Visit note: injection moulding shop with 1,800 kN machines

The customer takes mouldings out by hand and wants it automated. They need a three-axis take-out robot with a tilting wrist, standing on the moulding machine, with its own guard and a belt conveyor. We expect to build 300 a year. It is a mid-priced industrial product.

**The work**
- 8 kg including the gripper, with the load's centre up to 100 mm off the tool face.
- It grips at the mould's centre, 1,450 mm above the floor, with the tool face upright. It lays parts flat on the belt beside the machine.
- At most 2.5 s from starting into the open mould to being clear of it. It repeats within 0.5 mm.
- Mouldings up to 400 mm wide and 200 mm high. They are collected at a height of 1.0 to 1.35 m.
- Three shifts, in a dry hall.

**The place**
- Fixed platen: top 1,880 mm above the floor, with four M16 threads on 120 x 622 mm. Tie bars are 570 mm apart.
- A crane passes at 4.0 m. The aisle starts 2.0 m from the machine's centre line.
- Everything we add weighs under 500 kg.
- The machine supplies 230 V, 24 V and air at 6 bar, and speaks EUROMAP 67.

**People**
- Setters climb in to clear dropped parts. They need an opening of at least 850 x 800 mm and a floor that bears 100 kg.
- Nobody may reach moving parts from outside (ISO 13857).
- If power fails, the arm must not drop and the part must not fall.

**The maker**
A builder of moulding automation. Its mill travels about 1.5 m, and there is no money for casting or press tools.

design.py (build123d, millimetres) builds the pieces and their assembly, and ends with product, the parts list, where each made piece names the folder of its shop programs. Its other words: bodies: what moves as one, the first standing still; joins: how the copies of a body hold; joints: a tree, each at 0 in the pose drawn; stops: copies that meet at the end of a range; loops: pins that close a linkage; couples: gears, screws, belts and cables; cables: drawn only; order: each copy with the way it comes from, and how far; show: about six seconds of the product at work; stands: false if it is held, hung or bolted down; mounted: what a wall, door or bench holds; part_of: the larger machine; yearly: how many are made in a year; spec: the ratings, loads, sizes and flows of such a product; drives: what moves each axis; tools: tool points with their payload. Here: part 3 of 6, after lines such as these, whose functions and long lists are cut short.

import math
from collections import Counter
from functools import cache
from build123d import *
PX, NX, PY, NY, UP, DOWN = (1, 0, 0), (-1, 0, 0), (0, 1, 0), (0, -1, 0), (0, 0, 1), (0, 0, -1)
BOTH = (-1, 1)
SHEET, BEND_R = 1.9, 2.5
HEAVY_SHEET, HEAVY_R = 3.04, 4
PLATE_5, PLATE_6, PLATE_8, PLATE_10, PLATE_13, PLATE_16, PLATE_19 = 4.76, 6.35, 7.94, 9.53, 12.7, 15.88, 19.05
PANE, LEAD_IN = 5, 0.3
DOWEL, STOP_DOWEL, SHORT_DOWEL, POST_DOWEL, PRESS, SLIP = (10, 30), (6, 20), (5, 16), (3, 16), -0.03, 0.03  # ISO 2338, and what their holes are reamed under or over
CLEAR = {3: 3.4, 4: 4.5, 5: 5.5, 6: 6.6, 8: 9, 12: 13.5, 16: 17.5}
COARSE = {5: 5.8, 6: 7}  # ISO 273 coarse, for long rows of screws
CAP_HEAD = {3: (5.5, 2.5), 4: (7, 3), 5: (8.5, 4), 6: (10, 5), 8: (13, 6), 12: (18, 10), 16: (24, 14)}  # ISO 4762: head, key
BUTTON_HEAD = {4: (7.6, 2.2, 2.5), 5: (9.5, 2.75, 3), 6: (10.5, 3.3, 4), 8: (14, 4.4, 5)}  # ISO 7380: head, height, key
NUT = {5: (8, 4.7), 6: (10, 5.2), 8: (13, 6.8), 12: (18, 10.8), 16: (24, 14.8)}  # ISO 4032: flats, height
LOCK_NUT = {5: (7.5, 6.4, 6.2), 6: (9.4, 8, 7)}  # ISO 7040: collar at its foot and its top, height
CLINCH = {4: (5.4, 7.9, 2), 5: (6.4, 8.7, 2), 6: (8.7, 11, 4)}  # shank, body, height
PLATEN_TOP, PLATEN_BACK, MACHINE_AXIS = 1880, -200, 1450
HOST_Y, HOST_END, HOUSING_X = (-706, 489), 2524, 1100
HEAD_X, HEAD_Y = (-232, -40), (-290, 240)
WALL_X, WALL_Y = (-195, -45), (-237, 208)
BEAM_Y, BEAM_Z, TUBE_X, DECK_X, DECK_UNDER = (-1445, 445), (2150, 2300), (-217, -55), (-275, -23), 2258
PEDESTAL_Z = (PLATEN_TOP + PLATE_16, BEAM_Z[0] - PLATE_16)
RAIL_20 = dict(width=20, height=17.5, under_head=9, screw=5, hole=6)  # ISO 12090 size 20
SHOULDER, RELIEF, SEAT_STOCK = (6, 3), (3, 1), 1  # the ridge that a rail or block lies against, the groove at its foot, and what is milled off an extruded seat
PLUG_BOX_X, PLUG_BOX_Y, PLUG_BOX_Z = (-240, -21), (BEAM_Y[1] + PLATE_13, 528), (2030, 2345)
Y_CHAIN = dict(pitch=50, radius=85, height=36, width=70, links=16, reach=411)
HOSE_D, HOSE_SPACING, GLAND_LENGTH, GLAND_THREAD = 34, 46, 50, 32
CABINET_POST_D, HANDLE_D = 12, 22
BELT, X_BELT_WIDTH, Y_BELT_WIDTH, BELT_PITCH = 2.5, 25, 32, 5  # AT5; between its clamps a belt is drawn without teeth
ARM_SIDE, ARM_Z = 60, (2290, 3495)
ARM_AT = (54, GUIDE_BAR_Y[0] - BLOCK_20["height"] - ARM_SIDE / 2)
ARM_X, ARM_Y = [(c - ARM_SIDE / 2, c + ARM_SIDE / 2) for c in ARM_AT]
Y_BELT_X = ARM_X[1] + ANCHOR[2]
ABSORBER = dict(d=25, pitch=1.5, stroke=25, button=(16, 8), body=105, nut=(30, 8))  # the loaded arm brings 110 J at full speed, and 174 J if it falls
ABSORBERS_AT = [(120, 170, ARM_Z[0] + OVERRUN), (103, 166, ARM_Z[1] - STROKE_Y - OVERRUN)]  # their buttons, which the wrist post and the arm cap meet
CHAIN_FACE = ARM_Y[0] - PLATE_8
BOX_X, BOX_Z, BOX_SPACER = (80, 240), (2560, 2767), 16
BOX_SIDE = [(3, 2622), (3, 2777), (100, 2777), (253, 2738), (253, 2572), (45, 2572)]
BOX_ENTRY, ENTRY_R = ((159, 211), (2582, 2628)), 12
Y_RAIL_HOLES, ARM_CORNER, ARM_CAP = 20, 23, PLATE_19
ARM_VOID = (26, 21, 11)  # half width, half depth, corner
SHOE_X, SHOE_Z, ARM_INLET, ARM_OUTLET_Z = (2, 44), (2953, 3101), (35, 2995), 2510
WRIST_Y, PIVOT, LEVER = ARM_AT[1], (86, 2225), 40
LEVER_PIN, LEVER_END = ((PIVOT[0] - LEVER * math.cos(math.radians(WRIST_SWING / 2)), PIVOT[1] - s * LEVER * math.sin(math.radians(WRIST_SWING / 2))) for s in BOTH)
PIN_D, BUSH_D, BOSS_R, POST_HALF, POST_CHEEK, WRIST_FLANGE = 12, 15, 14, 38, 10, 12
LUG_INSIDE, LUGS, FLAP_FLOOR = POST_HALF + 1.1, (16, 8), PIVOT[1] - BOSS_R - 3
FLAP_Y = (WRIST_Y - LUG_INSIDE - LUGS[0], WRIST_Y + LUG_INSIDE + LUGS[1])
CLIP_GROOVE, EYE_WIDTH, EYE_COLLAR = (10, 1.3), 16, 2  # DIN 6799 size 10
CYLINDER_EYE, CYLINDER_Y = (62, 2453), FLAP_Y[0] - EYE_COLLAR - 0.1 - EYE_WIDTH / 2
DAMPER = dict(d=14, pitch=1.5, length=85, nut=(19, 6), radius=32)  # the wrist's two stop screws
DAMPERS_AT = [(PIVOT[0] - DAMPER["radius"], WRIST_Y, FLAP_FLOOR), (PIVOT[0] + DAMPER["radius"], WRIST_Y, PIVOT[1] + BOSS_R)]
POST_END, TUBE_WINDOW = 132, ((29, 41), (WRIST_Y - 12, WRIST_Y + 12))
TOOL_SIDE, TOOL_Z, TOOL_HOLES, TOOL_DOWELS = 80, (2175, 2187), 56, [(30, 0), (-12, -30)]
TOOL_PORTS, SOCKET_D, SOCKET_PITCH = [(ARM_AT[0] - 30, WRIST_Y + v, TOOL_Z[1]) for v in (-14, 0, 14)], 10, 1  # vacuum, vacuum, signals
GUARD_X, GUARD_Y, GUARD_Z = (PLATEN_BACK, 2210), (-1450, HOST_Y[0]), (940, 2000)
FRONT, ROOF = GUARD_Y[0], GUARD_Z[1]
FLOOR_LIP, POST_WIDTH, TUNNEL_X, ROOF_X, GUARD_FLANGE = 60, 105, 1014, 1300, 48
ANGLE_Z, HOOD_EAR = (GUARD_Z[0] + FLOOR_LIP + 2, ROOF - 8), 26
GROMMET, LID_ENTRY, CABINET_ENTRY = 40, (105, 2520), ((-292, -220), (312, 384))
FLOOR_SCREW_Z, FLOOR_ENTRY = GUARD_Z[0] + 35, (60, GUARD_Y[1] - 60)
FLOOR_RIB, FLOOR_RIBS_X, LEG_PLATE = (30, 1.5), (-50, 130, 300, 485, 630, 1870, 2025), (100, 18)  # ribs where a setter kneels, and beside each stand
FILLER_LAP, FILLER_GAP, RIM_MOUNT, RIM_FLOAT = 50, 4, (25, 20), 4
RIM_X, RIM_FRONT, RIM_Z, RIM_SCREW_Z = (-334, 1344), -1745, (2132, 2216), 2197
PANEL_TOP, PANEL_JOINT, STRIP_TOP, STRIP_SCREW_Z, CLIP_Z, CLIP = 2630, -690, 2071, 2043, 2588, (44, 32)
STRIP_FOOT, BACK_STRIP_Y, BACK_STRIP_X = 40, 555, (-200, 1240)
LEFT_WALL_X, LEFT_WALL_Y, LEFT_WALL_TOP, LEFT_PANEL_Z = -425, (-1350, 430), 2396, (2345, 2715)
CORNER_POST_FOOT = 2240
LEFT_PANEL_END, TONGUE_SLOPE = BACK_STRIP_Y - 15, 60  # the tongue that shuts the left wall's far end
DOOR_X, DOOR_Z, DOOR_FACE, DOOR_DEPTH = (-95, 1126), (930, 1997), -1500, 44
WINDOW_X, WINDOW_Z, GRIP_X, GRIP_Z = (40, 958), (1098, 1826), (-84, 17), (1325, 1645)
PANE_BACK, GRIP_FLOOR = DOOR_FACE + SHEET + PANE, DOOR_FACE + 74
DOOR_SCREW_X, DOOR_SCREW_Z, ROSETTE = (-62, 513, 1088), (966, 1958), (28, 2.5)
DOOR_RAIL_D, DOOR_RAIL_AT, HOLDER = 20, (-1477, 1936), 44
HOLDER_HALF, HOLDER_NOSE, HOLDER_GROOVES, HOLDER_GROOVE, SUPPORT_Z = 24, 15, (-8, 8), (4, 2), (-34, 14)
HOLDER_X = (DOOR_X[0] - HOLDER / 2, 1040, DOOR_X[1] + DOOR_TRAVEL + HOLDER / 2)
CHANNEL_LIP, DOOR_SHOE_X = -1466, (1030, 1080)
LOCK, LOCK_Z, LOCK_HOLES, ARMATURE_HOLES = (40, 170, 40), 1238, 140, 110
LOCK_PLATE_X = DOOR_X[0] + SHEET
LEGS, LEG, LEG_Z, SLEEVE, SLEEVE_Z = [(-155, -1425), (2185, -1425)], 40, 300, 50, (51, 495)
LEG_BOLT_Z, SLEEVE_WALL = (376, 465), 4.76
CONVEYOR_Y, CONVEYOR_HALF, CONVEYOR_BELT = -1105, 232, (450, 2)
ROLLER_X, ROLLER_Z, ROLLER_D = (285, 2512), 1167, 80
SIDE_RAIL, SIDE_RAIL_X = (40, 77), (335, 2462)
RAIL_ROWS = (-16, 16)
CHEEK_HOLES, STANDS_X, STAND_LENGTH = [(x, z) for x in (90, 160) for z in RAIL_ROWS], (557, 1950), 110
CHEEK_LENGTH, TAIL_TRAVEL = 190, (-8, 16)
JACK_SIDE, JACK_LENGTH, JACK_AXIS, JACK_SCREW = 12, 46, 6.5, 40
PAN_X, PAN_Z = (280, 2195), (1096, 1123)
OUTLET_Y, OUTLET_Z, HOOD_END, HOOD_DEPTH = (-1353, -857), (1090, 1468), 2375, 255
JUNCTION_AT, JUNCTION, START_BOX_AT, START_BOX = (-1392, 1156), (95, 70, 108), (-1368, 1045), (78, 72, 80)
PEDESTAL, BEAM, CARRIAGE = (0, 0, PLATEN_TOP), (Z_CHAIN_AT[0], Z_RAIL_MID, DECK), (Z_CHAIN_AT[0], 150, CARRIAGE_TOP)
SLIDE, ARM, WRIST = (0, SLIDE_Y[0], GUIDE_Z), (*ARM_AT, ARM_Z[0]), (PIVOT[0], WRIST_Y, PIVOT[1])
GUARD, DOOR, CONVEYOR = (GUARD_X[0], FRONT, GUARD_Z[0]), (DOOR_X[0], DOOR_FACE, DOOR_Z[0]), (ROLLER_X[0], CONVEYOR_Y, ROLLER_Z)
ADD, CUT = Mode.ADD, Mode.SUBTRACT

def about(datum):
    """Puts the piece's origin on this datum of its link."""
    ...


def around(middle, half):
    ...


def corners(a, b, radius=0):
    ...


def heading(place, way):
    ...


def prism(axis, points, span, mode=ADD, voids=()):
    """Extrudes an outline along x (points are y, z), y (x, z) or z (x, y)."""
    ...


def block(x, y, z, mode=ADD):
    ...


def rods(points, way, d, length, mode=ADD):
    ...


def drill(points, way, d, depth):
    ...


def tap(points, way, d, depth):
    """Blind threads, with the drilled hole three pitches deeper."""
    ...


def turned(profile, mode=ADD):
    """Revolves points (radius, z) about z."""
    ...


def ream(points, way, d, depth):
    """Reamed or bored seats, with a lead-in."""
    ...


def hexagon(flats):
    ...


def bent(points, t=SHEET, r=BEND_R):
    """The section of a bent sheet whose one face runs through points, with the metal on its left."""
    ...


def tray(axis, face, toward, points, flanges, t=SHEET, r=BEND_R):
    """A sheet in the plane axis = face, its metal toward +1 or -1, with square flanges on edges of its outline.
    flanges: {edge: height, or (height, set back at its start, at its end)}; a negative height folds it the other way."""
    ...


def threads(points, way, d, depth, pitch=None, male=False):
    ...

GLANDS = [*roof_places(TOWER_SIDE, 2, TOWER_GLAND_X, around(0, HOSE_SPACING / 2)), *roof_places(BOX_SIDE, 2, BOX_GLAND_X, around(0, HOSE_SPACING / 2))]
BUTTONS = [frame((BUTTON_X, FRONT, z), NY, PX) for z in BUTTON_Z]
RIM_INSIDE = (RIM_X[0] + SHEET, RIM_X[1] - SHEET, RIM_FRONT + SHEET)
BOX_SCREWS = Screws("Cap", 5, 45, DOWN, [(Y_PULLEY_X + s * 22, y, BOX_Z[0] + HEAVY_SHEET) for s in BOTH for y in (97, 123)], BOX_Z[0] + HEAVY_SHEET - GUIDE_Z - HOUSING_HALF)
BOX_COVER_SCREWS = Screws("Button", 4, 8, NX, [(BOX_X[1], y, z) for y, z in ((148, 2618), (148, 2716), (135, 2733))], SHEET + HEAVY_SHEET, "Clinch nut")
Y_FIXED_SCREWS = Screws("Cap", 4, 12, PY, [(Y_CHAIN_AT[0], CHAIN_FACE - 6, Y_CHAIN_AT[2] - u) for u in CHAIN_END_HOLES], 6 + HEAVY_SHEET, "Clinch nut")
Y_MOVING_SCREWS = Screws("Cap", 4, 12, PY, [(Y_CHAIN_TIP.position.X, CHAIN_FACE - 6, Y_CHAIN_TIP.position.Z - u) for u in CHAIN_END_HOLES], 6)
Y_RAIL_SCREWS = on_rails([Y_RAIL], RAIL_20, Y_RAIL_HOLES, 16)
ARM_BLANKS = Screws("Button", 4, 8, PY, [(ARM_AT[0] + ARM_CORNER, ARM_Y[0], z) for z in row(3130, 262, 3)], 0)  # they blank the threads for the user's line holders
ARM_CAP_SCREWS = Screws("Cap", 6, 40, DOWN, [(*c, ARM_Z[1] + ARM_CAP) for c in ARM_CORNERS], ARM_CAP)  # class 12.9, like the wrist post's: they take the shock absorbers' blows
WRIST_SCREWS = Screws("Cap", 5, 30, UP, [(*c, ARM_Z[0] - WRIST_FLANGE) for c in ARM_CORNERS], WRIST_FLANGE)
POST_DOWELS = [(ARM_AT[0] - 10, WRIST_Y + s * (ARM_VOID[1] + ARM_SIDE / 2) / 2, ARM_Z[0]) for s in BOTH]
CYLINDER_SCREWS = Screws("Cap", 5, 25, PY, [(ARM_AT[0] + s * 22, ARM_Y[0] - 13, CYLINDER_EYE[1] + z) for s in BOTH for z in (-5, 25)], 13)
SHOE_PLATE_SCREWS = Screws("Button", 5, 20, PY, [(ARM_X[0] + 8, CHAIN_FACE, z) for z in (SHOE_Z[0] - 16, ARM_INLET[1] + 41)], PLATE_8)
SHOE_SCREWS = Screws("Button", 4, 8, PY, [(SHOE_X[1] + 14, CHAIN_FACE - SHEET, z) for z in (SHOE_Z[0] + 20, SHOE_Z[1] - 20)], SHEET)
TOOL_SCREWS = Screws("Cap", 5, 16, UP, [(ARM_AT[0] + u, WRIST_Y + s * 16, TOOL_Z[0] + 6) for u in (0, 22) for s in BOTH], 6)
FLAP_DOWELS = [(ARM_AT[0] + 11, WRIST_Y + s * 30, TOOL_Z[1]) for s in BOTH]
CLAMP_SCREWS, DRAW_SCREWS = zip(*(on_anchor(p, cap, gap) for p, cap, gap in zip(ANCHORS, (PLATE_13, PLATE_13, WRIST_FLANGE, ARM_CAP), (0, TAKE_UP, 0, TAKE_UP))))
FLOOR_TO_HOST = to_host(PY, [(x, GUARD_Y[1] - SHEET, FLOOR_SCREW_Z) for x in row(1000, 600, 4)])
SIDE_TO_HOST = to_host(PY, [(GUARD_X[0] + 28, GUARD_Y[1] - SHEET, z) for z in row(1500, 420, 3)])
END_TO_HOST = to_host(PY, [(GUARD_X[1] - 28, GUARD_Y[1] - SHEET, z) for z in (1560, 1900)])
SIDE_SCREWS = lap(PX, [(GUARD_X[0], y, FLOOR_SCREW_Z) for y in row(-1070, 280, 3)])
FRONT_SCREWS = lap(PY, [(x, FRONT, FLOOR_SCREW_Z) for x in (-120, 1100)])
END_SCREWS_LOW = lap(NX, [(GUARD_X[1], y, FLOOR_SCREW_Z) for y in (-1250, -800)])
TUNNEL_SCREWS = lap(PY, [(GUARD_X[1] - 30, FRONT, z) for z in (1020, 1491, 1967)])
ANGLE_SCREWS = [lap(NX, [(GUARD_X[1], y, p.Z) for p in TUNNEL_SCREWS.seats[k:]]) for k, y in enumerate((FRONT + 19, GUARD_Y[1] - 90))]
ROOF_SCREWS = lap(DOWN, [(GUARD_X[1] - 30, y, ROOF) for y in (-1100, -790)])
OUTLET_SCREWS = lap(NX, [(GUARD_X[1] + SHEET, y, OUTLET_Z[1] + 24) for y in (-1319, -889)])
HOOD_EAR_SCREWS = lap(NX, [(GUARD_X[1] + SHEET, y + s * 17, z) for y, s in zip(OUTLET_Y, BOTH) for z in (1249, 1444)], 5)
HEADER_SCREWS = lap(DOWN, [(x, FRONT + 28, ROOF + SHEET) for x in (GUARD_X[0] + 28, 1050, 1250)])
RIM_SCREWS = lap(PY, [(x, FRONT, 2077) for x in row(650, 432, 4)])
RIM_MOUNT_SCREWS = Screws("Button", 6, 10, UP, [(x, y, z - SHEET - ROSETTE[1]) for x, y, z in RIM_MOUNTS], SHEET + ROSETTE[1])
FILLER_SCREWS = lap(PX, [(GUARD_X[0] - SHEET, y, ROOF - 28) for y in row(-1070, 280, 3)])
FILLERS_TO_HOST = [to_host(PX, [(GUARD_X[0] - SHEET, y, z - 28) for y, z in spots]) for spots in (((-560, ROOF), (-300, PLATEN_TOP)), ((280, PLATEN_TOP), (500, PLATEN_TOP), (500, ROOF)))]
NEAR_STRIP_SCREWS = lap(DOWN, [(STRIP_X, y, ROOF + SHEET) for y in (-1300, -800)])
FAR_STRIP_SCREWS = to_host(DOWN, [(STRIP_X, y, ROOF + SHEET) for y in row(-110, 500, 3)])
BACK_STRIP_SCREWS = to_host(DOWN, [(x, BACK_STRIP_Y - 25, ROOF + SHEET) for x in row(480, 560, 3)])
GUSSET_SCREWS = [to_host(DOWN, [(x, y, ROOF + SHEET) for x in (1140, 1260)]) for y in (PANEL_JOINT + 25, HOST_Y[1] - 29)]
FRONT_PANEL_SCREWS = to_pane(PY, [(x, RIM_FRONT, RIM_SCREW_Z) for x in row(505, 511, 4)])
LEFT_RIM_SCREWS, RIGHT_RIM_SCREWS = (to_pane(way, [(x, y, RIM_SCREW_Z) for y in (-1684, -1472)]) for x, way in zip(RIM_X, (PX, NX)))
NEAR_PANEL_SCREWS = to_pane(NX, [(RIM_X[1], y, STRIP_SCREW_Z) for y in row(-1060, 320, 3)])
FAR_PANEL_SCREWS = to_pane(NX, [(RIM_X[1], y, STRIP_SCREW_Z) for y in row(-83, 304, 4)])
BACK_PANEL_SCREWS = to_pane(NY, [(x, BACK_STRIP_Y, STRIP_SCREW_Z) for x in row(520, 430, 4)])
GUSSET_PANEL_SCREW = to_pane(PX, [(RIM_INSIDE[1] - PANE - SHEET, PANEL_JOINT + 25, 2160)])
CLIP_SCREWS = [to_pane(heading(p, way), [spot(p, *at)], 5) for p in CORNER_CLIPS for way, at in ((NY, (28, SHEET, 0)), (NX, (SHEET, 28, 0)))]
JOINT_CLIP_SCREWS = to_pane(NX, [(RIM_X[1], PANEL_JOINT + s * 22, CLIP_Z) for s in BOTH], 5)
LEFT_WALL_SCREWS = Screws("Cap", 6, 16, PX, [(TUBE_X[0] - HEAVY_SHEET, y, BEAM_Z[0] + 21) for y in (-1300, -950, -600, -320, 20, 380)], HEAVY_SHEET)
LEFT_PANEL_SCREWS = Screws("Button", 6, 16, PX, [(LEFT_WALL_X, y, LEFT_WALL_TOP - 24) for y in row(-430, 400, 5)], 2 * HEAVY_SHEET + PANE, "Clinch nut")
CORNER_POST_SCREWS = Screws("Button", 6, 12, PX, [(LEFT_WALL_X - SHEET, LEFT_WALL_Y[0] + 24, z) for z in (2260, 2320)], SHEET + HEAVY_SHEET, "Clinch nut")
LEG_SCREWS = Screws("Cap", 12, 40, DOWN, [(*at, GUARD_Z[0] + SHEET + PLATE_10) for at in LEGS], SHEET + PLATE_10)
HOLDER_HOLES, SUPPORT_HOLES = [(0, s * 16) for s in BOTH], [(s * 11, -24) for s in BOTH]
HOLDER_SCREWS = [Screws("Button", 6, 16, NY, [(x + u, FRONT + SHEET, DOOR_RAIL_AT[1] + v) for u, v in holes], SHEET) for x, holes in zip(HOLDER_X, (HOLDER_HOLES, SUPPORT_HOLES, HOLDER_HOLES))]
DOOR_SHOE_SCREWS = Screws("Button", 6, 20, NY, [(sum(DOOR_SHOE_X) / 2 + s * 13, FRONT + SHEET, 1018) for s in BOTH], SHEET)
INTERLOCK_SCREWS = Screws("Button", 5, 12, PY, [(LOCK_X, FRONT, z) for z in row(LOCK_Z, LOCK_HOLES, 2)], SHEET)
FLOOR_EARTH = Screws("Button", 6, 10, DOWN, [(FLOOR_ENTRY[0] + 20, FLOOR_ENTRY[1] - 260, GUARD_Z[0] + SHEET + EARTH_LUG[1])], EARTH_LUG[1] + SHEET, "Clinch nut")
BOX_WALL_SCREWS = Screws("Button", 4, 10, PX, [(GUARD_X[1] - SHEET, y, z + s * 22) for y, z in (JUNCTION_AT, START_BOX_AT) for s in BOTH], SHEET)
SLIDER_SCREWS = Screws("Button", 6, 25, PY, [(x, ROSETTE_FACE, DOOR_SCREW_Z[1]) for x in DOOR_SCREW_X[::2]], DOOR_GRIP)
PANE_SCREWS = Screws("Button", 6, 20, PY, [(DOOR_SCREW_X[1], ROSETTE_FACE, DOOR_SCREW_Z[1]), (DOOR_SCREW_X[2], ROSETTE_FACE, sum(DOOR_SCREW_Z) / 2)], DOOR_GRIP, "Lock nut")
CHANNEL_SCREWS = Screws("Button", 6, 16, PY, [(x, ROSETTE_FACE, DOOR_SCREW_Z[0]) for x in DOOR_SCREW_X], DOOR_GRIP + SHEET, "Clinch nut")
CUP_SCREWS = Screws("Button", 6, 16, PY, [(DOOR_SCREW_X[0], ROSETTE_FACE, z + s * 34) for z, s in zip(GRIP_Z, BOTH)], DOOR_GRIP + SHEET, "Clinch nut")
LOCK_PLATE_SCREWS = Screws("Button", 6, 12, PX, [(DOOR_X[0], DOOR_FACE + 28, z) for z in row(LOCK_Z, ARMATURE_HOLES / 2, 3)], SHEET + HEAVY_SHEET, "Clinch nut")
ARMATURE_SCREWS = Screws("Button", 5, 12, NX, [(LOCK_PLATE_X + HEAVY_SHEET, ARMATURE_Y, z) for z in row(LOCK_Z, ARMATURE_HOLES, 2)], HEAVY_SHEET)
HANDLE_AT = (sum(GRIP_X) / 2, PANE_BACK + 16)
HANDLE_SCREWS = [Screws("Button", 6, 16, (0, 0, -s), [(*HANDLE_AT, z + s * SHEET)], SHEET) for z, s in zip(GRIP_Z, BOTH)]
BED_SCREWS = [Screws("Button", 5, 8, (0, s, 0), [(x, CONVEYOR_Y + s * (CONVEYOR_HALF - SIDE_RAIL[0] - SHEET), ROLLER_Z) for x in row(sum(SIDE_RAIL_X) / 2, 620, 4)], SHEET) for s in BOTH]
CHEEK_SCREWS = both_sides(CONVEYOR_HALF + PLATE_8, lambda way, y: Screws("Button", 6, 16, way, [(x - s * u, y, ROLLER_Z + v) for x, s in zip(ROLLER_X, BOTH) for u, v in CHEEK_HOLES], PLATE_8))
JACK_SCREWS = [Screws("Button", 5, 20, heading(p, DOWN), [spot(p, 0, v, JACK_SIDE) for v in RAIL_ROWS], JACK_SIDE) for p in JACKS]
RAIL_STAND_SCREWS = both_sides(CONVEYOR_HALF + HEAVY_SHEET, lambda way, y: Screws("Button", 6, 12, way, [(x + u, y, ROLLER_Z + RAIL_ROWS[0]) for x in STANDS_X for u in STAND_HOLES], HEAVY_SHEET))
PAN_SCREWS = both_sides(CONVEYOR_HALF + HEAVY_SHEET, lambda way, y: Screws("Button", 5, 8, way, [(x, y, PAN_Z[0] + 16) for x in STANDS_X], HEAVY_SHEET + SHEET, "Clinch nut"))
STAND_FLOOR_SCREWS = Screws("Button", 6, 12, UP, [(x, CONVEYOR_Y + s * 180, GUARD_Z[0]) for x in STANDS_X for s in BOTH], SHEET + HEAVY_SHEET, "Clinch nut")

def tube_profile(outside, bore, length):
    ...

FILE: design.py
def make_box_frame():
    with BuildPart() as part, about(SLIDE):
        tray("y", CHAIN_FACE, 1, corners((BOX_X[0], BOX_X[1] - SHEET), BOX_Z), {0: (54, 32, HEAVY_SHEET), 1: (80, 12, 24)}, HEAVY_SHEET, HEAVY_R)
        prism("y", corners(*BOX_ENTRY, ENTRY_R), (CHAIN_FACE, CHAIN_FACE + HEAVY_SHEET), CUT)  # way into the chain
        BOX_SCREWS.clear()
        BOX_COVER_SCREWS.clinch()
        Y_FIXED_SCREWS.clinch()
    return part.part


def make_box_cover():
    with BuildPart() as part, about(SLIDE):
        tray("x", BOX_X[1], -1, BOX_SIDE, {0: 50, 2: 124, 3: 124, 5: 50})
        for place in GLANDS[2:]:
            drill([place.position], heading(place, DOWN), GLAND_THREAD + 0.5, SHEET)
        BOX_COVER_SCREWS.clear()
    return part.part


# ================================================================ arm and wrist
RAIL_EDGE = ARM_AT[0] - RAIL_20["width"] / 2


def make_arm():
    """The rail's seat, its shoulder and the end that carries the wrist are milled."""
    (x, y), (wide, deep, corner), back, ridge = ARM_AT, ARM_VOID, ARM_Y[1], ARM_Y[1] + SHOULDER[1]
    quarter = [(wide, deep - corner), (wide - corner, deep)]
    void = [(x + s * u, y + t * v, 4) for s, t in ((1, 1), (-1, 1), (-1, -1), (1, -1)) for u, v in quarter[::s * t]]
    *near, last = corners(ARM_X, ARM_Y, 2)
    wall = ARM_SIDE / 2 - deep
    with BuildPart() as part, about(ARM):
        prism("z", [*near, (RAIL_EDGE, back), (RAIL_EDGE, ridge), (RAIL_EDGE - SHOULDER[0], ridge), (RAIL_EDGE - SHOULDER[0], back), last], ARM_Z, voids=[void])
        Y_RAIL_SCREWS.tap(through=wall)
        for screws in (ARM_CAP_SCREWS, WRIST_SCREWS):
            screws.tap()
        ARM_BLANKS.tap(through=20)
        SHOE_PLATE_SCREWS.tap(through=19)
        CYLINDER_SCREWS.tap(through=19)
        ream(POST_DOWELS, UP, POST_DOWEL[0] + SLIP, POST_DOWEL[1] / 2 + 2)
        drill([(x, ARM_Y[0], ARM_OUTLET_Z)], PY, 22, wall + 1)  # ways for air and signals
        drill([(ARM_INLET[0], ARM_Y[0], z) for z in around(ARM_INLET[1], 9)], PY, 14, 22)
    return part.part


def make_arm_cap():
    """Its ear meets the upper shock absorber, and catches the loaded arm if it falls."""
    (left, right), (front, back), (x, y, _) = ARM_X, ARM_Y, ABSORBERS_AT[1]
    shape = [(left, front, 2), (Y_BELT_X + BELT + 2, front, 2), (x + 9, back, 20), (x + 9, y + 12, 6), (right + 4, y + 12, 6), (ARM_AT[0] + 6, back, 10), (left, back, 2)]
    with BuildPart() as part, about(ARM):
        prism("z", shape, (ARM_Z[1], ARM_Z[1] + ARM_CAP))  # ear
        ARM_CAP_SCREWS.clear()
        DRAW_SCREWS[3].clear()
    return part.part


def make_shoe_plate():
    low, top = SHOE_Z
    with BuildPart() as part, about(ARM):
        prism("y", [(SHOE_X[0], low, 4), (20, low, 8), (20, low - 28, 4), (72, low - 28, 4), (72, top + 28, 4), (20, top + 28, 4), (20, top, 8), (SHOE_X[0], top, 4)],
              (CHAIN_FACE, ARM_Y[0]), voids=[corners(around(ARM_INLET[0] - 4, 12), around(ARM_INLET[1], 19), 8)])
        SHOE_PLATE_SCREWS.clear()
        SHOE_SCREWS.tap(through=PLATE_8)
        Y_MOVING_SCREWS.tap(through=PLATE_8)
    return part.part


def make_chain_shoe():
    (low, top), near, width = SHOE_Z, CHAIN_FACE - Y_CHAIN["width"] - 4, SHOE_X[1] - SHOE_X[0]
    with BuildPart() as part, about(ARM):
        tray("x", SHOE_X[1], -1, [(near, top), (near, low + 56), (near + 46, low), (CHAIN_FACE, low), (CHAIN_FACE, top)], {0: width, 1: width, 3: -26})
        drill([(SHOE_X[1], near + 42, low + 42)], NX, 14, SHEET)
        SHOE_SCREWS.clear()
    return part.part


def make_wrist_post():
    """A flange with two cheeks. Both stop screws go through the flange, and its ear meets the lower shock absorber."""
    (x, z), under, (front, back), (u, v, _) = PIVOT, ARM_Z[0] - WRIST_FLANGE, around(WRIST_Y, POST_HALF), ABSORBERS_AT[0]
    with BuildPart() as part, about(WRIST):
        prism("z", [(ARM_X[0], front, 3), (POST_END, front, 12), (POST_END, v + 10, 6), (u - 10, v + 10, 6), (u - 10, back, 10), (ARM_X[0], back, 3)], (under, ARM_Z[0]))
        for span in ((front, front + POST_CHEEK), (back - POST_CHEEK, back)):
            prism("y", [(x - BOSS_R, under), (x - BOSS_R, z - BOSS_R, BOSS_R), (x + BOSS_R, z - BOSS_R, BOSS_R), (x + BOSS_R, under)], span)
        ream([(x, front, z)], PY, BUSH_D, 2 * POST_HALF)
        prism("z", corners(*TUBE_WINDOW, 5), (under, ARM_Z[0]), CUT)
        drill([(*at[:2], ARM_Z[0]) for at in DAMPERS_AT], DOWN, DAMPER["d"], WRIST_FLANGE)
        ream(POST_DOWELS, DOWN, POST_DOWEL[0] + PRESS, WRIST_FLANGE)
        WRIST_SCREWS.clear()
        DRAW_SCREWS[2].clear()
    return part.part


def wrist_bush_profile():
    bore, seat = PIN_D / 2 + 0.015, BUSH_D / 2 + 0.025  # the bore closes a little as it is pressed in
    return [(bore, -POST_CHEEK), (seat - 0.3, -POST_CHEEK), (seat, 1 - POST_CHEEK), (seat, 0), (10, 0), (10, 1), (bore, 1)]


def make_wrist_bush():
    with BuildPart() as part:
        turned(wrist_bush_profile())
    return part.part


def pin_end(groove):
    """A pin from the groove of its retaining clip to its tip."""
    r, (root, width) = PIN_D / 2 - 0.015, CLIP_GROOVE
    return [(r, groove), (root / 2, groove), (root / 2, groove + width), (r, groove + width), (r, groove + 3.5), (r - 0.5, groove + 4), (0, groove + 4)]


PIVOT_GROOVE, EYE_GROOVE = (FLAP_Y[1] - FLAP_Y[0]) / 2 + 0.1, EYE_COLLAR + EYE_WIDTH + 0.2


def wrist_pin_profile():
    end = pin_end(PIVOT_GROOVE)
    return [(x, -z) for x, z in end[::-1]] + end


def make_wrist_pin():
    with BuildPart() as part:
        turned(wrist_pin_profile())
    return part.part


def eye_pin_profile():
    """It is pressed in up to its collar, and an eye of the cylinder swings on its free end."""
    r, end = PIN_D / 2 + 0.005, pin_end(EYE_GROOVE)
    return [(0, -LUGS[0]), (r - 0.3, -LUGS[0]), (r, 1 - LUGS[0]), (r, 0), (8, 0), (8, EYE_COLLAR), (end[0][0], EYE_COLLAR), *end]


def make_eye_pin():
    with BuildPart() as part:
        turned(eye_pin_profile())
    return part.part


def make_cylinder_bracket():
    x, z = CYLINDER_EYE
    with BuildPart() as part, about(ARM):
        prism("y", corners(ARM_X, (z - 13, z + 33), 3), (FLAP_Y[0], ARM_Y[0]))
        ream([(x, FLAP_Y[0], z)], PY, PIN_D + PRESS, ARM_Y[0] - FLAP_Y[0])
        CYLINDER_SCREWS.clear(sunk=13)
    return part.part


def make_wrist_flap():
    """Its floor meets one stop screw with the tool face down, and its back meets the other with the tool face upright."""
    (x, z), (u, v), foot, r = PIVOT, LEVER_PIN, TOOL_Z[1], BOSS_R
    with BuildPart() as part, about(WRIST):
        prism("y", [(u - r, foot), (x + r, foot), (x + r, z + 6, r), (u + 6, v + r, r), (u - r, v + r, r - 1)], FLAP_Y)
        block((u - r, x + r), around(WRIST_Y, LUG_INSIDE), (FLAP_FLOOR, v + r), CUT)
        ream([(x, FLAP_Y[0], z)], PY, PIN_D, FLAP_Y[1] - FLAP_Y[0])
        ream([(u, FLAP_Y[0], v)], PY, PIN_D + PRESS, LUGS[0])
        ream(FLAP_DOWELS, UP, SHORT_DOWEL[0] + PRESS, FLAP_FLOOR - foot)
        TOOL_SCREWS.tap()
    return part.part


def make_tool_plate():
    """Four M6 threads on 56 x 56 take the gripper, and two 6 H7 dowel holes set unevenly let it on one way only. Vacuum and signals reach it through the plate."""
    x, thick = ARM_AT[0], TOOL_Z[1] - TOOL_Z[0]
    with BuildPart() as part, about(WRIST):
        prism("z", corners(around(x, TOOL_SIDE / 2), around(WRIST_Y, TOOL_SIDE / 2), 5), TOOL_Z)
        TOOL_SCREWS.clear(sunk=6)
        drill([(x + s * TOOL_HOLES / 2, WRIST_Y + t * TOOL_HOLES / 2, TOOL_Z[0]) for s in BOTH for t in BOTH], UP, 6, thick)
        ream([(x + u, WRIST_Y + v, TOOL_Z[0]) for u, v in TOOL_DOWELS], UP, 6, thick)
        ream(FLAP_DOWELS, DOWN, SHORT_DOWEL[0] + SLIP, thick)
        drill(TOOL_PORTS[:2], DOWN, 5, thick)
        drill(TOOL_PORTS[2:], DOWN, SOCKET_D, thick)
    return part.part


# ================================================================ guard
def make_guard_floor():
    with BuildPart() as part, about(GUARD):
        tray("z", GUARD_Z[0], 1, corners((GUARD_X[0] + SHEET, GUARD_X[1] - SHEET), (FRONT + SHEET, GUARD_Y[1])), dict.fromkeys(range(4), FLOOR_LIP))
        for screws in (FLOOR_TO_HOST, LEG_SCREWS, STAND_FLOOR_SCREWS):
            screws.clear()
        for screws in (SIDE_SCREWS, FRONT_SCREWS, END_SCREWS_LOW, FLOOR_EARTH):
            screws.clinch()
        drill([(*FLOOR_ENTRY, GUARD_Z[0])], UP, GROMMET, SHEET)  # cable entry
    return part.part


def make_floor_rib():
    (side, wall), end = FLOOR_RIB, SHEET + BEND_R + 0.5
    with BuildPart() as part:
        prism("y", corners(around(0, side / 2), (0, side), 2 * wall), (FRONT + SHEET + end, GUARD_Y[1] - end), voids=[corners(around(0, side / 2 - wall), (wall, side - wall), wall)])
    return part.part


def make_leg_plate():
    """It is welded into a corner of the floor, and the leg's screw goes through it."""
    side, edge = LEG_PLATE
    with BuildPart() as part:
        prism("z", corners((-edge, side - edge), (-edge, side - edge), 6), (0, PLATE_10))
        drill([(0, 0, 0)], UP, CLEAR[12], PLATE_10)
    return part.part


def make_side_filler():
    """It shuts the injection side from the wall up to the beam and the pedestal; its flange shuts the corner beside the rim."""
    near, step, head, far, top = FRONT + 6, -445, HEAD_Y[0] - FILLER_GAP, WALL_Y[0] + 5, BEAM_Z[0] - FILLER_GAP
    low, foot, under = ROOF - FILLER_LAP, PLATEN_TOP - FILLER_LAP, PEDESTAL_Z[1] - 12 - FILLER_GAP
    with BuildPart() as part, about(GUARD):
        tray("x", GUARD_X[0] - SHEET, 1, [(near, low), (step, low), (step, foot), (far, foot), (far, under), (head, under), (head, top), (near, top)],
             {6: (RIM_X[0] + FILLER_GAP - GUARD_X[0], head - LEFT_WALL_Y[0], 0)})
        FILLER_SCREWS.clear()
        FILLERS_TO_HOST[0].clear()
    return part.part


def make_far_filler():
    """It shuts the injection side between the pedestal, the beam, the plug box and the machine."""
    near, head, box, far = WALL_Y[1], HEAD_Y[1] + FILLER_GAP, PLUG_BOX_Y[0] - FILLER_GAP, BACK_STRIP_Y - 9
    foot, low, under, top = PLATEN_TOP - FILLER_LAP, PLUG_BOX_Z[0] - 6, PEDESTAL_Z[1] - FILLER_GAP, BEAM_Z[0] - 6
    with BuildPart() as part, about(GUARD):
        prism("x", [(near, foot, 4), (far, foot, 4), (far, low, 4), (box, low, 4), (box, top, 4), (head, top, 4), (head, under, 4), (near, under, 4)], (GUARD_X[0] - SHEET, GUARD_X[0]))
        FILLERS_TO_HOST[1].clear()
    return part.part


def make_side_wall():
    with BuildPart() as part, about(GUARD):
        tray("x", GUARD_X[0], 1, corners(GUARD_Y, GUARD_Z), {1: (GUARD_FLANGE, FLOOR_LIP + 2, SHEET), 2: GUARD_FLANGE, 3: POST_WIDTH})
        for screws in (SIDE_TO_HOST, SIDE_SCREWS, FRONT_SCREWS, HOLDER_SCREWS[0], INTERLOCK_SCREWS):
            screws.clear()
        HEADER_SCREWS.clinch()
        FILLER_SCREWS.clinch()
        drill([p.position for p in BUTTONS], PY, 22.3, SHEET)  # IEC 60947-5-1 D22
    return part.part


def make_tunnel():
    with BuildPart() as part, about(GUARD):
        prism("x", bent([(GUARD_Y[1], ROOF), (FRONT, ROOF), (FRONT, GUARD_Z[0])]), (TUNNEL_X, GUARD_X[1]))
        prism("z", corners((TUNNEL_X - 20, ROOF_X), (FRONT + GUARD_FLANGE, GUARD_Y[1] + 20), 8), around(ROOF, 4), CUT)
        for screws in (FRONT_SCREWS, TUNNEL_SCREWS, ROOF_SCREWS, *HOLDER_SCREWS[1:], DOOR_SHOE_SCREWS):
            screws.clear()
        HEADER_SCREWS.clinch()
        NEAR_STRIP_SCREWS.clinch()
    return part.part


def make_end_wall():
    side, wall = corners((FRONT + SHEET, GUARD_Y[1]), (GUARD_Z[0], ROOF - SHEET)), around(GUARD_X[1], 3)
    with BuildPart() as part, about(GUARD):
        tray("x", GUARD_X[1], -1, side, {2: (GUARD_FLANGE, 0, 3)})
        prism("x", corners(OUTLET_Y, OUTLET_Z, 4), wall, CUT)
        for screws in (*ANGLE_SCREWS, END_SCREWS_LOW, BOX_WALL_SCREWS):
            screws.clear()
        for screws in (ROOF_SCREWS, OUTLET_SCREWS, HOOD_EAR_SCREWS):
            screws.clinch()
        drill([(wall[0], *at) for at in (JUNCTION_AT, START_BOX_AT)], PX, 24, 6)  # cable entries
    return part.part


def make_front_angle():
    """It joins the end wall to the tunnel from inside."""
    x, y = GUARD_X[1] - SHEET, FRONT + SHEET
    with BuildPart() as part, about(GUARD):
        prism("z", bent([(x - GUARD_FLANGE, y), (x, y), (x, y + 28)]), ANGLE_Z)
        TUNNEL_SCREWS.clinch()
        ANGLE_SCREWS[0].clinch()
    return part.part


def make_rear_angle():
    """It joins the end wall to the moulding machine."""
    x, y = GUARD_X[1] - SHEET, GUARD_Y[1]
    with BuildPart() as part, about(GUARD):
        prism("z", bent([(x, y - 105), (x, y), (x - GUARD_FLANGE, y)]), ANGLE_Z)
        ANGLE_SCREWS[1].clinch()
        END_TO_HOST.clear()
    return part.part


def make_outlet_hood():
    with BuildPart() as part, about(GUARD):
        tray("z", OUTLET_Z[1] + SHEET, -1, corners((GUARD_X[1], HOOD_END), (OUTLET_Y[0] - SHEET, OUTLET_Y[1] + SHEET)), {0: HOOD_DEPTH, 2: HOOD_DEPTH, 3: -40})
        for y, s in zip(OUTLET_Y, BOTH):
            ear = [(GUARD_X[1] + 20, y), (GUARD_X[1], y), (GUARD_X[1], y + s * HOOD_EAR)]
            prism("z", bent(ear[::-s]), (OUTLET_Z[1] + SHEET - HOOD_DEPTH, OUTLET_Z[1] - 8))
        OUTLET_SCREWS.clear()
        HOOD_EAR_SCREWS.clear()
    return part.part


def make_header():
    with BuildPart() as part, about(GUARD):
        prism("x", bent([(FRONT, RIM_Z[0] - 3), (FRONT, ROOF), (FRONT + GUARD_FLANGE, ROOF)]), (GUARD_X[0], RIM_X[1]))
        HEADER_SCREWS.clear()
        RIM_SCREWS.clear()
    return part.part


def make_rim():
    height = RIM_Z[1] - RIM_Z[0]
    with BuildPart() as part, about(GUARD):
        tray("z", RIM_Z[0], 1, corners(RIM_X, (RIM_FRONT, FRONT + 2 * SHEET)), {0: height, 1: height, 2: (-75, 6, GUARD_X[0] - RIM_X[0]), 3: height})
        RIM_SCREWS.clinch()
        for screws in (FRONT_PANEL_SCREWS, LEFT_RIM_SCREWS, RIGHT_RIM_SCREWS):
            screws.clear()
        RIM_MOUNT_SCREWS.clear(d=6 + 2 * RIM_FLOAT)  # wide, under a rosette: rim and beam needn't line up
    return part.part


def panel_strip(span, *fastenings):
    with BuildPart() as part, about(GUARD):
        prism("y", bent([(RIM_X[1] - STRIP_FOOT, ROOF), (RIM_X[1], ROOF), (RIM_X[1], STRIP_TOP)]), span)
        for screws in fastenings:
            screws.clear()
    return part.part


def make_near_strip():
    return panel_strip((FRONT + GUARD_FLANGE + 1, GUARD_Y[1] - 1), NEAR_STRIP_SCREWS, NEAR_PANEL_SCREWS)


def make_far_strip():
    return panel_strip((GUARD_Y[1] + 1, HOST_Y[1] + 14), FAR_STRIP_SCREWS, FAR_PANEL_SCREWS)


def make_back_strip():
    with BuildPart() as part, about(GUARD):
        prism("x", bent([(BACK_STRIP_Y - STRIP_FOOT, ROOF), (BACK_STRIP_Y, ROOF), (BACK_STRIP_Y, STRIP_TOP + 4)]), BACK_STRIP_X)
        BACK_STRIP_SCREWS.clear()
        BACK_PANEL_SCREWS.clear()
    return part.part


def make_near_gusset():
    edge = RIM_INSIDE[1] - PANE
    with BuildPart() as part, about(GUARD):
        tray("y", PANEL_JOINT, 1, [(976, ROOF), (edge, ROOF), (edge, 2195), (1191, 2195), (1094, 2074), (976, 2017)], {0: (STRIP_FOOT, 0, 36), 1: (STRIP_FOOT, 70, 0)})
        GUSSET_SCREWS[0].clear()
        GUSSET_PANEL_SCREW.clear()
    return part.part


def make_far_gusset():
    edge = RIM_X[1] - STRIP_FOOT - 2
    with BuildPart() as part, about(GUARD):
        tray("y", HOST_Y[1] - 4, -1, [(1056, ROOF), (edge, ROOF), (edge, STRIP_TOP), (1155, STRIP_TOP), (1056, 2014)], {0: STRIP_FOOT})
        GUSSET_SCREWS[1].clear()
    return part.part


def make_left_wall():
    """Aluminium, like the beam that it is screwed along. Two tongues of its floor keep hands from carriage, pinion and rack:
    the near one rises to the corner post, the far one over the plug to the back panel."""
    floor, (start, end), bend = BEAM_Z[0] + 1, LEFT_WALL_Y, HEAVY_SHEET + HEAVY_R
    side = LEFT_WALL_X + bend + HEAVY_SHEET
    foot = (end + bend, floor)
    tip = (LEFT_PANEL_END, floor + (LEFT_PANEL_END - foot[0]) * math.tan(math.radians(TONGUE_SLOPE)))
    with BuildPart() as part, about(BEAM):
        prism("y", bent([(LEFT_WALL_X, LEFT_WALL_TOP), (LEFT_WALL_X, floor), (TUBE_X[0], floor), (TUBE_X[0], floor + 32)], HEAVY_SHEET, HEAVY_R), LEFT_WALL_Y)
        prism("x", bent([(start - bend - 1, CORNER_POST_FOOT - 2), (start - bend - 1, floor), (start, floor)], HEAVY_SHEET, HEAVY_R), (side, RIM_INSIDE[0] - FILLER_GAP))
        prism("x", bent([(end, floor), foot, tip], HEAVY_SHEET, HEAVY_R), (side, PLUG_BOX_X[0] - FILLER_GAP))
        prism("x", [(end, floor + 2 * bend), (foot[0] + bend, floor + 2 * bend), (*tip, 4), (LEFT_PANEL_END, LEFT_WALL_TOP, 4), (end, LEFT_WALL_TOP)], (LEFT_WALL_X, LEFT_WALL_X + HEAVY_SHEET))
        LEFT_WALL_SCREWS.clear()
        drill([(LEFT_WALL_X, p.Y, p.Z) for p in LEFT_WALL_SCREWS.seats], PX, 13, HEAVY_SHEET)  # for the driver
        LEFT_PANEL_SCREWS.clear()
        CORNER_POST_SCREWS.clinch()
    return part.part


def make_clamp_strip():
    face = LEFT_WALL_X + HEAVY_SHEET + PANE
    with BuildPart() as part, about(BEAM):
        block((face, face + HEAVY_SHEET), (LEFT_WALL_Y[0] + 5, LEFT_WALL_Y[1]), (LEFT_PANEL_Z[0] + 3, LEFT_WALL_TOP))
        LEFT_PANEL_SCREWS.clinch()
    return part.part


def make_corner_post():
    left, right, top = LEFT_WALL_X - SHEET, RIM_X[0] - 6, LEFT_PANEL_Z[1] + 5
    with BuildPart() as part, about(BEAM):
        tray("y", LEFT_WALL_Y[0] - 4, 1, [(left, CORNER_POST_FOOT), (right, CORNER_POST_FOOT), (right, top - 95), (left + 42, top), (left, top)], {4: 44})
        CORNER_POST_SCREWS.clear()
    return part.part


def panel(axis, face, points, *fastenings):
    """A clear pane; its holes are oversize, so that it can grow with heat."""
    with BuildPart() as part, about(GUARD):
        prism(axis, [(*p[:2], 4 * (len(points) > 4)) for p in points], (face, face + PANE))
        for screws in fastenings:
            screws.clear(d=screws.d + 1.5)
    return part.part


def make_front_panel():
    return panel("y", RIM_INSIDE[2], corners((RIM_INSIDE[0] + 4, RIM_INSIDE[1] - 4), (RIM_Z[0] + 18, PANEL_TOP)), FRONT_PANEL_SCREWS, CLIP_SCREWS[0], CLIP_SCREWS[3])


def make_short_panel():
    return panel("x", RIM_INSIDE[0], corners((RIM_INSIDE[2] + PANE + 1, LEFT_WALL_Y[0] - 6), (RIM_Z[0] + 18, PANEL_TOP)), LEFT_RIM_SCREWS, CLIP_SCREWS[1])


def make_near_panel():
    near, step, far, low = RIM_INSIDE[2] + PANE + 1, FRONT + 10, PANEL_JOINT - 3, RIM_Z[0] + 18
    return panel("x", RIM_INSIDE[1] - PANE, [(near, low), (step, low), (step, ROOF + 12), (far, ROOF + 12), (far, PANEL_TOP), (near, PANEL_TOP)],
                 RIGHT_RIM_SCREWS, NEAR_PANEL_SCREWS, CLIP_SCREWS[2], JOINT_CLIP_SCREWS)


def make_far_panel():
    return panel("x", RIM_INSIDE[1] - PANE, corners((PANEL_JOINT + 3, HOST_Y[1] + 14), (ROOF + 12, PANEL_TOP)), FAR_PANEL_SCREWS, GUSSET_PANEL_SCREW, JOINT_CLIP_SCREWS)


def make_back_panel():
    return panel("y", BACK_STRIP_Y - SHEET - PANE, corners((LEFT_WALL_X, BACK_STRIP_X[1]), (ROOF + 12, PANEL_TOP)), BACK_PANEL_SCREWS)


def make_left_panel():
    return panel("x", LEFT_WALL_X + HEAVY_SHEET, corners((LEFT_WALL_Y[0] + 5, LEFT_PANEL_END), LEFT_PANEL_Z), LEFT_PANEL_SCREWS)


def make_corner_clip():
    leg, height = CLIP
    with BuildPart() as part:
        prism("z", bent([(0, leg), (0, 0), (leg, 0)]), around(0, height / 2))
        drill([(28, 0, 0)], PY, CLEAR[5], SHEET)
        drill([(0, 28, 0)], PX, CLEAR[5], SHEET)
    return part.part


def make_joint_clip():
    with BuildPart() as part, about(GUARD):
        prism("x", corners(around(PANEL_JOINT, 36), around(CLIP_Z, CLIP[1] / 2), 4), (RIM_INSIDE[1], RIM_X[1]))
        JOINT_CLIP_SCREWS.clear()
    return part.part


def make_leg():
    half = LEG / 2
    side = [(half, -half, 2), (half, -4), (half - 7, -4, 1), (half - 7, 4, 1), (half, 4)]
    section = [(u * c - v * s, u * s + v * c, *r) for c, s in ((1, 0), (0, 1), (-1, 0), (0, -1)) for u, v, *r in side]
    with BuildPart() as part:
        prism("z", section, (LEG_Z, GUARD_Z[0]), voids=[corners(around(s * 12, 5), around(t * 12, 5), 2) for s in BOTH for t in BOTH])  # chambers
        tap([(0, 0, GUARD_Z[0])], DOWN, 12, 32)
        for way, z in zip((PY, NX), LEG_BOLT_Z):
            drill([Vector(0, 0, z) - Vector(way) * half], way, CLEAR[8], LEG)
    return part.part


def make_leg_sleeve():
    with BuildPart() as part:
        prism("z", corners(around(0, SLEEVE / 2), around(0, SLEEVE / 2), 6), SLEEVE_Z, voids=[corners(*[around(0, SLEEVE / 2 - SLEEVE_WALL)] * 2, 6 - SLEEVE_WALL)])
        for way, z in zip((PY, NX), LEG_BOLT_Z):
            drill([Vector(0, 0, z) - Vector(way) * SLEEVE / 2], way, CLEAR[8], SLEEVE)
    return part.part


def make_sleeve_plate():
    with BuildPart() as part:
        prism("z", corners(around(0, SLEEVE / 2), around(0, SLEEVE / 2), 6), (SLEEVE_Z[0] - PLATE_13, SLEEVE_Z[0]))
        drill([(0, 0, SLEEVE_Z[0])], DOWN, 12, PLATE_13)
    return part.part

# ================================================================ door
def make_door_frame():
    with BuildPart() as part, about(DOOR):
        tray("y", DOOR_FACE, 1, corners(DOOR_X, DOOR_Z), dict.fromkeys(range(4), DOOR_DEPTH))
        for x, z in ((WINDOW_X, WINDOW_Z), (GRIP_X, GRIP_Z)):
            prism("y", corners(x, z, 4), (DOOR_FACE, DOOR_FACE + SHEET), CUT)
        drill([(DOOR_X[0], *DOOR_RAIL_AT)], PX, DOOR_RAIL_D + 2, DOOR_X[1] - DOOR_X[0])
        for screws in (SLIDER_SCREWS, PANE_SCREWS, CHANNEL_SCREWS, CUP_SCREWS, LOCK_PLATE_SCREWS):
            screws.clear()
    return part.part


def make_door_pane():
    (left, right), (low, top), notch = (DOOR_X[0] + 10, DOOR_X[1] - 10), (DOOR_Z[0] + 12, DOOR_Z[1] - 12), GRIP_X[1] + 3
    shape = [(left, low), (right, low), (right, top), (left, top), (left, GRIP_Z[1]), (notch, GRIP_Z[1]), (notch, GRIP_Z[0]), (left, GRIP_Z[0])]
    return panel("y", DOOR_FACE + SHEET, shape, SLIDER_SCREWS, PANE_SCREWS, CHANNEL_SCREWS, CUP_SCREWS)


def make_grip_cup():
    """A tray with four walls: the fingers have about 40 mm beside and behind the bar, and no way into the guard."""
    (left, right), (low, top), floor = GRIP_X, GRIP_Z, GRIP_FLOOR
    with BuildPart() as part, about(DOOR):
        prism("x", bent([(PANE_BACK, top + 52), (PANE_BACK, top), (floor, top), (floor, low), (PANE_BACK, low), (PANE_BACK, low - 52)]), (left + BEND_R, right - BEND_R))
        prism("z", bent([(left, DOOR_FACE + SHEET + 0.5), (left, floor), (right, floor), (right, DOOR_FACE + SHEET + 0.5)]), (low + BEND_R + 0.5, top - BEND_R - 0.5))
        CUP_SCREWS.clinch()
        for screws in HANDLE_SCREWS:
            screws.clear()
    return part.part


def make_door_handle():
    with BuildPart() as part, about(DOOR):
        rods([(*HANDLE_AT, GRIP_Z[0])], UP, HANDLE_D, GRIP_Z[1] - GRIP_Z[0])
        for screws in HANDLE_SCREWS:
            screws.tap()
    return part.part


def make_lock_plate():
    """It reaches behind the door post, and carries the armature of the guard lock."""
    with BuildPart() as part, about(DOOR):
        prism("x", corners((DOOR_FACE + 16, FRONT + SHEET + LOCK[2]), around(LOCK_Z, 80), 4), (LOCK_PLATE_X, LOCK_PLATE_X + HEAVY_SHEET))
        LOCK_PLATE_SCREWS.clinch()
        ARMATURE_SCREWS.clear()
    return part.part


def make_door_channel():
    low = DOOR_Z[0] + 10
    with BuildPart() as part, about(DOOR):
        prism("x", bent([(PANE_BACK, low + 42), (PANE_BACK, low), (CHANNEL_LIP, low), (CHANNEL_LIP, low + 22)]), (DOOR_X[0] + 10, DOOR_X[1] - 10))
        CHANNEL_SCREWS.clinch()
    return part.part


def make_door_shoe():
    """It straddles the lip of the door's channel."""
    low, (near, far) = DOOR_Z[0] + 20, around(CHANNEL_LIP - SHEET / 2, 1.8)
    with BuildPart() as part, about(GUARD):
        prism("x", [(FRONT, low), (FRONT, 1032), (FRONT - 28, 1032), (FRONT - 28, low), (near, low), (near, low + 14), (far, low + 14), (far, low)], DOOR_SHOE_X)
        DOOR_SHOE_SCREWS.tap(through=28)
    return part.part


def make_door_slider():
    face, screw = PANE_BACK - DOOR_RAIL_AT[0], DOOR_SCREW_Z[1] - DOOR_RAIL_AT[1]
    with BuildPart() as part:
        prism("x", corners((face, 18), (-20, screw + 12), 2), around(0, HOLDER / 2))
        ream([(-HOLDER / 2, 0, 0)], PX, DOOR_RAIL_D + 3, HOLDER)
        tap([(0, face, screw)], PY, 6, 18)
    return part.part


def ribbed_holder(back):
    """A round-nosed block about a rail along x, with two grooves round its nose and flanks."""
    def side(less):
        half, nose = HOLDER_HALF - less, HOLDER_NOSE - less
        return [(back, -half), (back, half), (-nose, half, nose + 5), (-nose, -half, nose + 5)]

    prism("x", side(0), around(0, HOLDER / 2))
    for x in HOLDER_GROOVES:
        prism("x", corners(around(0, 2 * back), around(0, 2 * back)), around(x, HOLDER_GROOVE[0] / 2), CUT, voids=[side(HOLDER_GROOVE[1])])


def make_rail_holder():
    back = FRONT - DOOR_RAIL_AT[0]
    with BuildPart() as part:
        ribbed_holder(back)
        ream([(-HOLDER / 2, 0, 0)], PX, DOOR_RAIL_D + SLIP, HOLDER)
        tap([(u, back, v) for u, v in HOLDER_HOLES], NY, 6, 17)
        drill([(0, 0, -HOLDER_HALF)], UP, 6, HOLDER_HALF)
    return part.part


def make_rail_support():
    """It carries the rail's middle, and is low enough for the pane's upper nut to pass over it."""
    back, (low, top) = FRONT - DOOR_RAIL_AT[0], SUPPORT_Z
    with BuildPart() as part:
        prism("x", [(back, low), (back, top), (-top, top, 6), (-top, low, 6)], around(0, HOLDER / 2))
        ream([(-HOLDER / 2, 0, 0)], PX, DOOR_RAIL_D + SLIP, HOLDER)
        tap([(u, back, v) for u, v in SUPPORT_HOLES], NY, 6, 17)
    return part.part


def make_door_rail():
    r, length = DOOR_RAIL_D / 2 - 0.015, HOLDER_X[2] - HOLDER_X[0] + HOLDER  # f7 over its chrome
    with BuildPart() as part:
        turned([(0, 0), (r - 1, 0), (r, 2), (r, length - 2), (r - 1, length), (0, length)])
    return part.part


def rosette_profile():
    d, height = ROSETTE
    return [(CLEAR[6] / 2, 0), (d / 2, 0), (d / 2, height - 1.5), (d / 2 - 1.5, height), (CLEAR[6] / 2, height)]


def make_rosette():
    with BuildPart() as part:
        turned(rosette_profile())
    return part.part


# ================================================================ conveyor
def make_side_rail():
    """The near rail; the far one is the same piece turned over."""
    (width, height), outside = SIDE_RAIL, CONVEYOR_Y - CONVEYOR_HALF
    low, top = around(ROLLER_Z, height / 2)
    slots = [p for z in (ROLLER_Z + 28, ROLLER_Z, ROLLER_Z - 28) for p in ((outside, z + 3), (outside + 4, z + 3), (outside + 4, z - 3), (outside, z - 3))]
    with BuildPart() as part, about(CONVEYOR):
        prism("x", [(outside, low, 1.5), (outside + width, low, 1.5), (outside + width, top, 1.5), (outside, top, 1.5), *slots], SIDE_RAIL_X,
              voids=[corners((outside + 8, outside + width - 5), (low + 4, top - 4), 3)])
        CHEEK_SCREWS[0].tap(through=8)
        BED_SCREWS[0].tap(through=5)
        JACK_SCREWS[0].tap(through=8)
        drill([(p.X, outside, ROLLER_Z + z) for p in RAIL_STAND_SCREWS[0].seats for z in RAIL_ROWS], PY, 6, 8)
    return part.part


def make_slider_bed():
    (near, far), top = around(CONVEYOR_Y, CONVEYOR_HALF - SIDE_RAIL[0]), ROLLER_Z + SIDE_RAIL[1] / 2 + 1
    with BuildPart() as part, about(CONVEYOR):
        prism("x", bent([(far, top - 58), (far, top), (near, top), (near, top - 58)]), SIDE_RAIL_X)
        for screws in BED_SCREWS:
            screws.clear(d=COARSE[5])
    return part.part


def cheek_plate():
    """The axle's flats sit in its window."""
    shape = [(-45, -20, 8), (-22, -43, 8), (CHEEK_LENGTH, -40, 4), (CHEEK_LENGTH, 40, 4), (-22, 43, 8), (-45, 20, 8)]
    prism("z", shape, around(0, PLATE_8 / 2), voids=[corners(around(0, 10.2), around(0, 7.2), 2)])
    drill([(x, s * 21, -PLATE_8 / 2) for x in (-20, 50) for s in BOTH], UP, CLEAR[8], PLATE_8)


def make_drum_cheek():
    with BuildPart() as part:
        cheek_plate()
        drill([(*h, -PLATE_8 / 2) for h in CHEEK_HOLES], UP, CLEAR[6], PLATE_8)
    return part.part


def make_tail_cheek():
    """A jack screw pushes it along its slots to tension and track the belt; then its four screws clamp it."""
    with BuildPart() as part:
        cheek_plate()
        with BuildSketch():
            with Locations(*((x + sum(TAIL_TRAVEL) / 2, y) for x, y in CHEEK_HOLES)):
                SlotCenterToCenter(TAIL_TRAVEL[1] - TAIL_TRAVEL[0], CLEAR[6])
        extrude(amount=PLATE_8, both=True, mode=CUT)
    return part.part


def make_jack_block():
    with BuildPart() as part:
        block(around(0, JACK_SIDE / 2), around(0, JACK_LENGTH / 2), (0, JACK_SIDE))
        drill([(0, v, 0) for v in RAIL_ROWS], UP, CLEAR[5], JACK_SIDE)
        drill([(-JACK_SIDE / 2, 0, JACK_AXIS)], PX, 6, JACK_SIDE)
    return part.part


def make_conveyor_stand():
    (near, far), floor, top = around(CONVEYOR_Y, CONVEYOR_HALF + HEAVY_SHEET), GUARD_Z[0] + SHEET, ROLLER_Z + 8
    with BuildPart() as part, about(CONVEYOR):
        prism("x", bent([(near, top), (near, floor), (far, floor), (far, top)], HEAVY_SHEET, HEAVY_R), around(STANDS_X[0], STAND_LENGTH / 2))
        for screws in (*RAIL_STAND_SCREWS, *PAN_SCREWS):
            screws.clear()
        STAND_FLOOR_SCREWS.clinch()
    return part.part


def make_conveyor_pan():
    (near, far), (low, top) = around(CONVEYOR_Y, CONVEYOR_HALF), PAN_Z
    with BuildPart() as part, about(CONVEYOR):
        prism("x", bent([(near, top), (near, low), (far, low), (far, top)]), PAN_X)
        for screws in PAN_SCREWS:
            screws.clinch()
    return part.part


# ================================================================ standard parts
def socket(key, top, depth):
    prism("z", hexagon(key), (top - depth, top), CUT)


@cache
def cap_screw(d, length):
    head, key = CAP_HEAD[d]
    with BuildPart() as part:
        turned([(0, -length), (d / 2 - 0.5, -length), (d / 2, 0.5 - length), (d / 2, 0), (head / 2, 0), (head / 2, 0.9 * d), (head / 2 - 0.1 * d, d), (0, d)])
        socket(key, d, 0.55 * d)
    return part.part


@cache
def button_screw(d, length):
    head, height, key = BUTTON_HEAD[d]
    with BuildPart() as part:
        turned([(0, -length), (d / 2 - 0.5, -length), (d / 2, 0.5 - length), (d / 2, 0), (head / 2, 0), (head / 2, 0.15 * height), (0.36 * head, height, height), (0, height)])
        socket(key, height, 0.6 * height)
    return part.part


@cache
def set_screw(d, length):
    with BuildPart() as part:
        turned([(0, -length), (d / 2 - 0.6, -length), (d / 2, 0.6 - length), (d / 2, 0), (0, 0)])
        socket(d / 2, 0, 0.5 * d)
    return part.part


@cache
def hex_nut(d, flats=None, height=None):
    flats, height = (flats, height) if flats else NUT[d]
    with BuildPart() as part:
        prism("z", hexagon(flats), (0, height))
        turned([(d / 2, 0), (flats / 2, 0), (0.6 * flats, 0.06 * flats), (0.6 * flats, height - 0.06 * flats), (flats / 2, height), (d / 2, height)], Mode.INTERSECT)
    return part.part


@cache
def lock_nut(d):
    (foot, top, height), body, start = LOCK_NUT[d], hex_nut(d), NUT[d][1]
    with BuildPart() as part:
        add(body)
        turned([(d / 2, start), (foot / 2, start), (top / 2, height), (d / 2, height)])
    return part.part


@cache
def clinch_nut(d):
    shank, body, height = CLINCH[d]
    with BuildPart() as part:
        turned([(d / 2, -0.9), (shank / 2, -0.9), (shank / 2, 0), (body / 2, 0), (body / 2, height), (d / 2, height)])
    return part.part


def sleeve(outside, bore, length):
    with BuildPart() as part:
        turned(tube_profile(outside, bore, length))
    return part.part


def dowel(size):
    d, length = size
    with BuildPart() as part:
        turned([(0, 0), (0.4 * d, 0), (d / 2, d / 10), (d / 2, length - d / 10), (0.4 * d, length), (0, length)])
    return part.part


def make_e_clip():
    with BuildPart() as part:
        turned(tube_profile(20, CLIP_GROOVE[0], 1.2))
        prism("z", [(0, -4.2), (5, -4.2), (11, -5.6), (11, 5.6), (5, 4.2), (0, 4.2)], (0, 1.2), CUT)
    return part.part


def buffer(size, stud, reach):
    d, length = size
    with BuildPart() as part:
        turned([(0, -reach), (stud / 2, -reach), (stud / 2, 0), (d / 2, 0), (d / 2, length, d / 6), (0, length)])
    return part.part


ABSORBER_BODY = (ABSORBER["button"][1] + ABSORBER["stroke"], ABSORBER["button"][1] + ABSORBER["stroke"] + ABSORBER["body"])


def make_shock_absorber():
    (button, height), (start, end) = ABSORBER["button"], ABSORBER_BODY
    with BuildPart() as part:
        turned(stepped((button, 0, height), (8, height, start), (ABSORBER["d"], start, end)))
    return part.part


def make_wrist_damper():
    """The flap pushes its plunger in and comes to rest on its nose; it is drawn with the plunger in"""
    d, length = DAMPER["d"], DAMPER["length"]
    with BuildPart() as part:
        turned(stepped((d - 3, 0, 4), (d, 4, length)))
        for s in BOTH:
            block(around(0, d), (s * 6, s * d), (4, 14), CUT)
    return part.part


RIM_MOUNT_THREADS = threads([(0, 0, 0)], UP, 6, 8) + threads([(0, 0, RIM_MOUNT[1])], DOWN, 6, 8)
